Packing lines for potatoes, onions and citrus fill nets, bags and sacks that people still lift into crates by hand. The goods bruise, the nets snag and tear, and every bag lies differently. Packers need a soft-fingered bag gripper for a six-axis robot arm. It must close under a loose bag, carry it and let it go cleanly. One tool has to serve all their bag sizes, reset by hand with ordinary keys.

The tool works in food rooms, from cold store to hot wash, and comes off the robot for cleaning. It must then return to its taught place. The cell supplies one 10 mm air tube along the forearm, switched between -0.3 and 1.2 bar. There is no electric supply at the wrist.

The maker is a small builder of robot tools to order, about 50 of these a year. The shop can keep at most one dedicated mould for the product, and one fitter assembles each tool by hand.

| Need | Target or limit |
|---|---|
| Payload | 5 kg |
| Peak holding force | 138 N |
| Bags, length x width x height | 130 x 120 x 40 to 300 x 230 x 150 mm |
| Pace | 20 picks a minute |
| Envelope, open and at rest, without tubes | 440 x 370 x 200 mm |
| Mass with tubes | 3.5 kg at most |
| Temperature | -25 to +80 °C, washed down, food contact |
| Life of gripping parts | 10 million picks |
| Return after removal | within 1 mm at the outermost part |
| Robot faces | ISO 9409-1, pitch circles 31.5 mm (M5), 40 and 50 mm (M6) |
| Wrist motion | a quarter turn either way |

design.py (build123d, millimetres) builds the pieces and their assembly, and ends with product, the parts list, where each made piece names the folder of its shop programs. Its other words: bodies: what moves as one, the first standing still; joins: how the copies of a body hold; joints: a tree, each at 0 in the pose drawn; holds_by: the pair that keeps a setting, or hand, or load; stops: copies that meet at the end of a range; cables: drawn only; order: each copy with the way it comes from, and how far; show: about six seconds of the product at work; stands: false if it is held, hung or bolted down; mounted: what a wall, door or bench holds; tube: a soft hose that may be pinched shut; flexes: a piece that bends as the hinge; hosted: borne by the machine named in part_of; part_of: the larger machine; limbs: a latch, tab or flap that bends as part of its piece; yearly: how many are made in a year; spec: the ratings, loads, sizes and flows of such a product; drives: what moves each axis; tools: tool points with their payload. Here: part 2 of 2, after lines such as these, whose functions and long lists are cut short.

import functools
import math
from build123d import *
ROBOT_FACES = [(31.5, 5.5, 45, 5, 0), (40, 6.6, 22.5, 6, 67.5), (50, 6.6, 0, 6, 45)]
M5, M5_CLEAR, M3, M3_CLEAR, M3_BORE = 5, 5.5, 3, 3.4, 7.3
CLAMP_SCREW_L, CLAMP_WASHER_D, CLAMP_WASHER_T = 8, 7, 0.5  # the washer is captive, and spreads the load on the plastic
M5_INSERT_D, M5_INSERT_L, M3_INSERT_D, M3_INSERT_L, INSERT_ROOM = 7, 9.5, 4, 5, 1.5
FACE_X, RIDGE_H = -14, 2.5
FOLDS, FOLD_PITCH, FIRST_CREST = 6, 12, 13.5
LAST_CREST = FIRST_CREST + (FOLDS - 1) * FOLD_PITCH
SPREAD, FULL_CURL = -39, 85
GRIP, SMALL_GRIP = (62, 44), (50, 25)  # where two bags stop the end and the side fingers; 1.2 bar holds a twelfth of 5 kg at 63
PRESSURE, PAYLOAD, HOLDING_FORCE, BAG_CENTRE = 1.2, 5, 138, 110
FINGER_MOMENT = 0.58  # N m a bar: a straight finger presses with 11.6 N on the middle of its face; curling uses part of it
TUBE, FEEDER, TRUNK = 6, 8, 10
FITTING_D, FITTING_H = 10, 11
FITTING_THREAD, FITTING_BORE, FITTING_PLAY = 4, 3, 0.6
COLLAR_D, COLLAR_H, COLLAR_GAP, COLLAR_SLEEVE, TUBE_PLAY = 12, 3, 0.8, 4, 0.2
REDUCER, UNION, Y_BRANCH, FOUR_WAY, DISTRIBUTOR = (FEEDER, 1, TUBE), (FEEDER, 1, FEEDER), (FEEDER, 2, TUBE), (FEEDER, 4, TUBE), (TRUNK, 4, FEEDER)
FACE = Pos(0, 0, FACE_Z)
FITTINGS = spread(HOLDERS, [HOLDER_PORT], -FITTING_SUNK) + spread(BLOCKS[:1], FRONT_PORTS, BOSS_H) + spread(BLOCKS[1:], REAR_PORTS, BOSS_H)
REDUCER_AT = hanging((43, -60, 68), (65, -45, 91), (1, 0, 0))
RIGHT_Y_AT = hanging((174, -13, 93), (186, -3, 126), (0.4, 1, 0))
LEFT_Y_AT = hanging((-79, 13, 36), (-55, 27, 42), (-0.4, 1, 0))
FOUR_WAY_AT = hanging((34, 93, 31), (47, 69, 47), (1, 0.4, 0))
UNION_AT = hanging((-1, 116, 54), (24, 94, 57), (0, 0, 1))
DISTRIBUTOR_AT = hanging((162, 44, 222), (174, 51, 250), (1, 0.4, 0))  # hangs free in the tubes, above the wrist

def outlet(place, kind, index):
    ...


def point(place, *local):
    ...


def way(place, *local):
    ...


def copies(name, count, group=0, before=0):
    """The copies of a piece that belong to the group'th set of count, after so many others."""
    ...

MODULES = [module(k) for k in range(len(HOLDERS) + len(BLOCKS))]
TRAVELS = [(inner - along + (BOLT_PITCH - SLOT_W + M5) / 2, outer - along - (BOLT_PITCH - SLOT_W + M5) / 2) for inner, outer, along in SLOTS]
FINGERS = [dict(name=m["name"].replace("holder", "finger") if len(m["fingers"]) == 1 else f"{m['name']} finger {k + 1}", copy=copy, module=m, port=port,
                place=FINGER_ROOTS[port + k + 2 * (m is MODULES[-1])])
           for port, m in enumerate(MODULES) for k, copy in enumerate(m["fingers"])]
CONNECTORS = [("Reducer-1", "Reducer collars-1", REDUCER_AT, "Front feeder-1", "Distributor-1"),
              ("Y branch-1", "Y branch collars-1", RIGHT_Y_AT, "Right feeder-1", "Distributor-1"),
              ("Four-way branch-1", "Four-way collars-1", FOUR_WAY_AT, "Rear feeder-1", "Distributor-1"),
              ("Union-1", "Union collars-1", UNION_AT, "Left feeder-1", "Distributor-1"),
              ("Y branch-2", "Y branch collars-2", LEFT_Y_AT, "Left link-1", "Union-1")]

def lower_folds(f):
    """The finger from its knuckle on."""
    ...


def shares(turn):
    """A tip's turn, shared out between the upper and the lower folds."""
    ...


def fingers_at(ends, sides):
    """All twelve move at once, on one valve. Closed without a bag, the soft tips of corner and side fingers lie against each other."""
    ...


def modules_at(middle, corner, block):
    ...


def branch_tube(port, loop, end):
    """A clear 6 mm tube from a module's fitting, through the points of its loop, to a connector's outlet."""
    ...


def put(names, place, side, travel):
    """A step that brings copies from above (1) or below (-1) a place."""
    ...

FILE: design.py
def module_steps(m):
    """A module is built aside and hung under its slot."""
    place, cap, ring = m["place"], f"{m['name']} cap", m["ring"]
    cap_steps = [{"put": m["cap"]}, put(m["inserts"], place, 1, 25), *[put(list(pair), place, 1, 25) for pair in zip(m["fittings"], m["collars"])]]
    ring_steps = [{"put": ring}] + ([put(m["nuts"], place, 1, 10)] if m["nuts"] else []) + [put([finger], place, 1, 120) for finger in m["fingers"]]
    if m["nuts"]:
        ring_steps.append(put(m["seal"], place, 1, 10))
    else:
        cap_steps.append(put(m["seal"], place, -1, 15))
    return [{"group": cap, "steps": cap_steps},
            {"group": m["name"], "steps": [*ring_steps, put([f"@{cap}"], place, 1, 25), put(m["screws"], place, 1, 25)]},
            put([f"@{m['name']}"], place, -1, 30), put(m["bolts"], place, 1, 25)]


product = {
    "name": "Soft finger bag gripper",
    "yearly": 50,
    "pieces": {
        "Adapter": {"folder": "adapter", "material": "aluminium 6061-T6", "finish": "aluminium"},
        "Fork plate": {"folder": "fork_plate", "material": "stainless steel 304", "finish": "stainless steel"},
        "Arm plate": {"folder": "arm_plate", "material": "stainless steel 304", "finish": "stainless steel"},
        "Clamp ring": {"folder": "clamp_ring", "material": "stainless steel 304", "finish": "stainless steel"},
        "Holder cap": {"folder": "holder_cap", "material": "PA12", "finish": "#f4f1ea paint"},
        "Front block cap": {"folder": "front_block_cap", "material": "PA12", "finish": "#f4f1ea paint"},
        "Rear block cap": {"folder": "rear_block_cap", "material": "PA12", "finish": "#f4f1ea paint"},
        "Block plate": {"folder": "block_plate", "material": "PA12", "finish": "#f4f1ea paint"},
        "Finger": {"folder": "finger", "material": "silicone", "finish": "#4f7fd0 rubber"},
        "Holder seal": {"bought": "O-ring 55 x 2, silicone, 50 Shore A, food grade", "material": "silicone", "finish": "black rubber", "grams": 0.7},
        "Block seal": {"bought": "O-ring 106 x 2, silicone, 50 Shore A, food grade", "material": "silicone", "finish": "white rubber", "grams": 1.3},
        "Locating pin": {"bought": "ISO2338 5x8", "finish": "stainless steel"},
        "Neck dowel": {"bought": "ISO2338 3x8", "finish": "stainless steel"},
        # Flange, neck and clamp screws are bought with a locking patch on the thread
        "Flange screw": {"bought": "ISO4762 M5x10", "finish": "stainless steel", "hosted": True},
        "Neck screw": {"bought": "ISO4762 M5x14", "finish": "stainless steel"},
        "Frame bolt": {"bought": "ISO4017 M5x16", "finish": "stainless steel"},
        "Frame washer": {"bought": "ISO7089 M5", "finish": "stainless steel"},
        "Lock nut": {"bought": "ISO7040 M5", "finish": "stainless steel"},
        # Tightened to 2 N m, a slide bolt clamps the sheet on its insert's flange with 1.4 kN, metal on metal; its serrations lock it.
        "Slide bolt": {"bought": "hex flange bolt M5 x 12, serrated, A2, DIN 6921", "material": "stainless steel 304", "finish": "stainless steel", "grams": 4.5,
                       "threads": [{"male": True, "d": M5, "pitch": 0.8, "from": [0, 0, -1.6], "to": [0, 0, -12]}]},
        "Slide insert": {"bought": "flanged heat-set insert M5 x 9.5, flange 10 x 1, knurled brass", "material": "brass", "finish": "brass", "grams": 1.9,
                         "threads": [{"male": False, "d": M5, "pitch": 0.8, "from": [0, 0, 0], "to": [0, 0, -M5_INSERT_L]}]},
        "Port insert": {"bought": "INSERT M5x6"},
        # Tightened to 0.25 N m over its patch's drag, a clamp screw holds 420 N, which is under 15 MPa on the plastic.
        "Clamp screw": {"bought": "socket cap screw M3 x 8 with captive washer 7 x 0.5, A2, ISO 10644", "material": "stainless steel 304", "finish": "stainless steel", "grams": 0.9,
                        "threads": [{"male": True, "d": M3, "pitch": 0.5, "from": [0, 0, -1], "to": [0, 0, CLAMP_WASHER_T - CLAMP_SCREW_L]}]},
        "Clamp insert": {"bought": "INSERT M3x5"},
        "Fitting": {"bought": "push-in pneumatic fitting M5, 6 mm tube, round, internal hexagon, 10 bar", "material": "brass", "finish": "nickel", "grams": 4.2,
                    "threads": [{"male": True, "d": M5, "pitch": 0.8, "from": [0, 0, 0], "to": [0, 0, -FITTING_THREAD]}]},
        "Fitting collar": {"bought": "push-in pneumatic fitting M5, 6 mm tube, round, internal hexagon, 10 bar", "material": "pom", "finish": "#2a8fd0 plastic", "grams": 0.3},
        "Trunk": {"bought": "polyurethane air tube 10 x 1.5, clear, 480 long", "material": "TPU", "finish": "clear", "tube": TRUNK},
        **{piece: {"bought": f"polyurethane air tube 8 x 1.25, clear, {length} long", "material": "TPU", "finish": "clear", "tube": FEEDER}
           for piece, length in (("Front feeder", 215), ("Right feeder", 140), ("Rear feeder", 245), ("Left feeder", 265), ("Left link", 205))},
        **{piece: {"bought": f"push-in {sold}, 10 bar", "material": material, "finish": finish, "grams": grams}
           for body, collars, sold, body_grams, collar_grams in (
               ("Reducer", "Reducer collars", "reducing connector, 8 mm to 6 mm tube", 8, 0.8),
               ("Union", "Union collars", "straight connector, 8 mm tube", 9, 0.9),
               ("Y branch", "Y branch collars", "Y connector, 8 mm to 2 x 6 mm tube", 12, 1.1),
               ("Four-way branch", "Four-way collars", "double Y connector, 8 mm to 4 x 6 mm tube", 19, 1.7),
               ("Distributor", "Distributor collars", "double Y connector, 10 mm to 4 x 8 mm tube", 27, 2.4))
           for piece, material, finish, grams in ((body, "PBT", "black plastic", body_grams), (collars, "pom", "#5b7fdc plastic", collar_grams))},
    },
    "bodies": {"frame": ["Adapter-1"],
               **{m["name"]: [c for part in ("cap", "seal", "ring", "screws", "nuts", "inserts", "bolts", "fittings", "collars") for c in m[part]]
                  for m in MODULES},
               **{f["name"]: [f["copy"]] for f in FINGERS}},
    "joints": [*[{"name": f"{m['name']} slide", "type": "slide", "on": "frame", "moves": m["name"], "at": point(m["place"]), "axis": way(m["place"], 1, 0, 0),
                  "range": list(travel), "holds_by": [m["bolts"][0], m["sheet"]]} for m, travel in zip(MODULES, TRAVELS)],
               *[{"name": f"{f['name']} bend", "type": "hinge", "on": f["module"]["name"], "moves": f["name"], "at": point(f["place"]),
                  "axis": way(f["place"], 0, 1, 0), "range": [shares(turn)["bend"] for turn in (SPREAD, FULL_CURL)], "flexes": f["copy"]} for f in FINGERS]],
    "limbs": [lower_folds(f) for f in FINGERS],
    "stops": [{"joint": f"{m['name']} slide", "at": end, "between": [bolt, m["sheet"]]}
              for m, travel in zip(MODULES, TRAVELS) for end, bolt in zip(travel, (m["bolts"][0], m["bolts"][-1]))],
    "drives": [{"joint": f"{f['name']} bend", "by": [f["module"]["cap"][0], f["copy"]], "rated": FINGER_MOMENT, "peak": round(FINGER_MOMENT * PRESSURE, 2), "speed": 110}
               for f in FINGERS],
    "tools": [{"on": "Fork plate-1", "at": point(FACE, 0, 0, -BAG_CENTRE), "payload_kg": PAYLOAD},
              *[{"on": f["copy"], "at": point(f["place"], FACE_X - RIDGE_H, 0, -LAST_CREST), "payload_kg": round(PAYLOAD / len(FINGERS), 2)} for f in FINGERS]],
    "joins": [*[[pin, "Adapter-1", "press"] for pin in ["Locating pin-1", *copies("Neck dowel", 2)]],
              # The inserts are melted in and hold by their knurls, which are wider than the holes
              *[[insert, m["cap"][0], "press"] for m in MODULES for insert in m["inserts"]],
              *[[insert, m["ring"][0], "press"] for m in MODULES for insert in m["nuts"]],
              # A push-in port holds its tube by a claw ring, and lets go when its collar is pressed
              ["Trunk-1", "Distributor-1", "press"],
              *[[tube, end, "press"] for body, _, _, tube, source in CONNECTORS for end in (body, source)]],
    # The one supply is air, -0.3 to 1.2 bar from the control box, by a 10 mm trunk; nothing on the tool is electric.
    # The distributor splits it into four 8 mm feeders: right Y (front right and right finger), reducer (front block),
    # union and left Y (front left and left finger), four-way branch (rear block twice, rear left and rear right finger).
    "cables": [
        branch_tube(0, [(141, -59, 12)], outlet(RIGHT_Y_AT, Y_BRANCH, 0)),
        branch_tube(1, [(158, -3, 18)], outlet(RIGHT_Y_AT, Y_BRANCH, 1)),
        branch_tube(2, [(135, 100, -19), (95, 150, 23), (44, 150, 25)], outlet(FOUR_WAY_AT, FOUR_WAY, 3)),
        branch_tube(3, [(-108, 96, -6), (-60, 122, 20), (-8, 130, 21)], outlet(FOUR_WAY_AT, FOUR_WAY, 1)),
        branch_tube(4, [(-147, 5, -17), (-124, 4, 10)], outlet(LEFT_Y_AT, Y_BRANCH, 1)),
        branch_tube(5, [(-127, -80, -30), (-106, -41, 10)], outlet(LEFT_Y_AT, Y_BRANCH, 0)),
        branch_tube(6, [(10, -131, -7), (16, -93, 29)], outlet(REDUCER_AT, REDUCER, 0)),
        branch_tube(7, [], outlet(FOUR_WAY_AT, FOUR_WAY, 2)),
        branch_tube(8, [], outlet(FOUR_WAY_AT, FOUR_WAY, 0)),
    ],
    "order": [
        {"put": ["Adapter-1"]},
        put(["Locating pin-1"], FACE, 1, 15),
        put(copies("Neck dowel", 2), FACE, -1, 15),
        put(copies("Flange screw", 4), FACE, -1, 25),
        {"group": "frame", "steps": [{"put": ["Fork plate-1"]}, put(["Arm plate-1"], FACE, -1, 70), put(["Arm plate-2"], FACE, -1, 70), put(copies("Frame washer", 6), FACE, 1, 10),
                                     put(copies("Frame bolt", 6), FACE, 1, 25), put(copies("Lock nut", 6), FACE, -1, 20)]},
        put(["@frame"], FACE, -1, 40),
        put(copies("Neck screw", 4), FACE, -1, 30),
        *[step for m in MODULES for step in module_steps(m)],
        {"group": "tubing", "steps": [
            {"put": ["Distributor-1", "Distributor collars-1"]}, put(["Trunk-1"], DISTRIBUTOR_AT, 1, 25),
            *[step for body, collars, place, tube, source in CONNECTORS
              for step in (put([tube], UNION_AT if source == "Union-1" else DISTRIBUTOR_AT, -1, 20), put([body, collars], place, -1, 20))]]},
        put(["@tubing"], FACE, 1, 60),  # the nine 6 mm branches are pushed in last
    ],
    "show": [{"move": fingers_at(SPREAD, SPREAD), "seconds": 0.6},  # vacuum spreads the fingers over the bag
             {"move": fingers_at(*GRIP), "seconds": 0.8},  # pressure curls them under it
             {"move": fingers_at(*GRIP), "seconds": 1.4},
             {"move": fingers_at(0, 0), "seconds": 0.4},  # vented, they let go
             {"move": modules_at(-20, -10, -10), "seconds": 0.7},  # set by hand for a smaller bag
             {"move": fingers_at(*SMALL_GRIP), "seconds": 0.4},
             {"move": fingers_at(*SMALL_GRIP), "seconds": 0.5},
             {"move": fingers_at(0, 0), "seconds": 0.4},
             {"move": modules_at(0, 0, 0), "seconds": 0.7},
             {"move": fingers_at(*GRIP), "seconds": 0.6}],
    "spec": {"size": [396, 330, None],
             "grams": 2720 + 130,
             "mates": [["Adapter-1", f"PCD {pcd}"] for pcd, *_ in ROBOT_FACES],
             "loads": [*[{"on": m["ring"][0], "newtons": HOLDING_FORCE * len(m["fingers"]) / len(FINGERS), "way": [0, 0, -1]} for m in MODULES],
                       *[{"in": m["cap"][0], "bar": PRESSURE} for m in MODULES]],
             "flows": [{"of": "air", "bar": PRESSURE, "in": point(FITTINGS[f["port"]], 0, 0, FITTING_H - COLLAR_SLEEVE),
                        "out": point(f["place"], FACE_X + FOLD_PITCH / 2, 0, -LAST_CREST), "bore": 2.5} for f in FINGERS]},
    "stands": False,
    "mounted": ["Adapter-1", "Trunk-1"],  # the trunk's far end is tied to the robot's forearm
    "part_of": "six-axis robot arm",
}
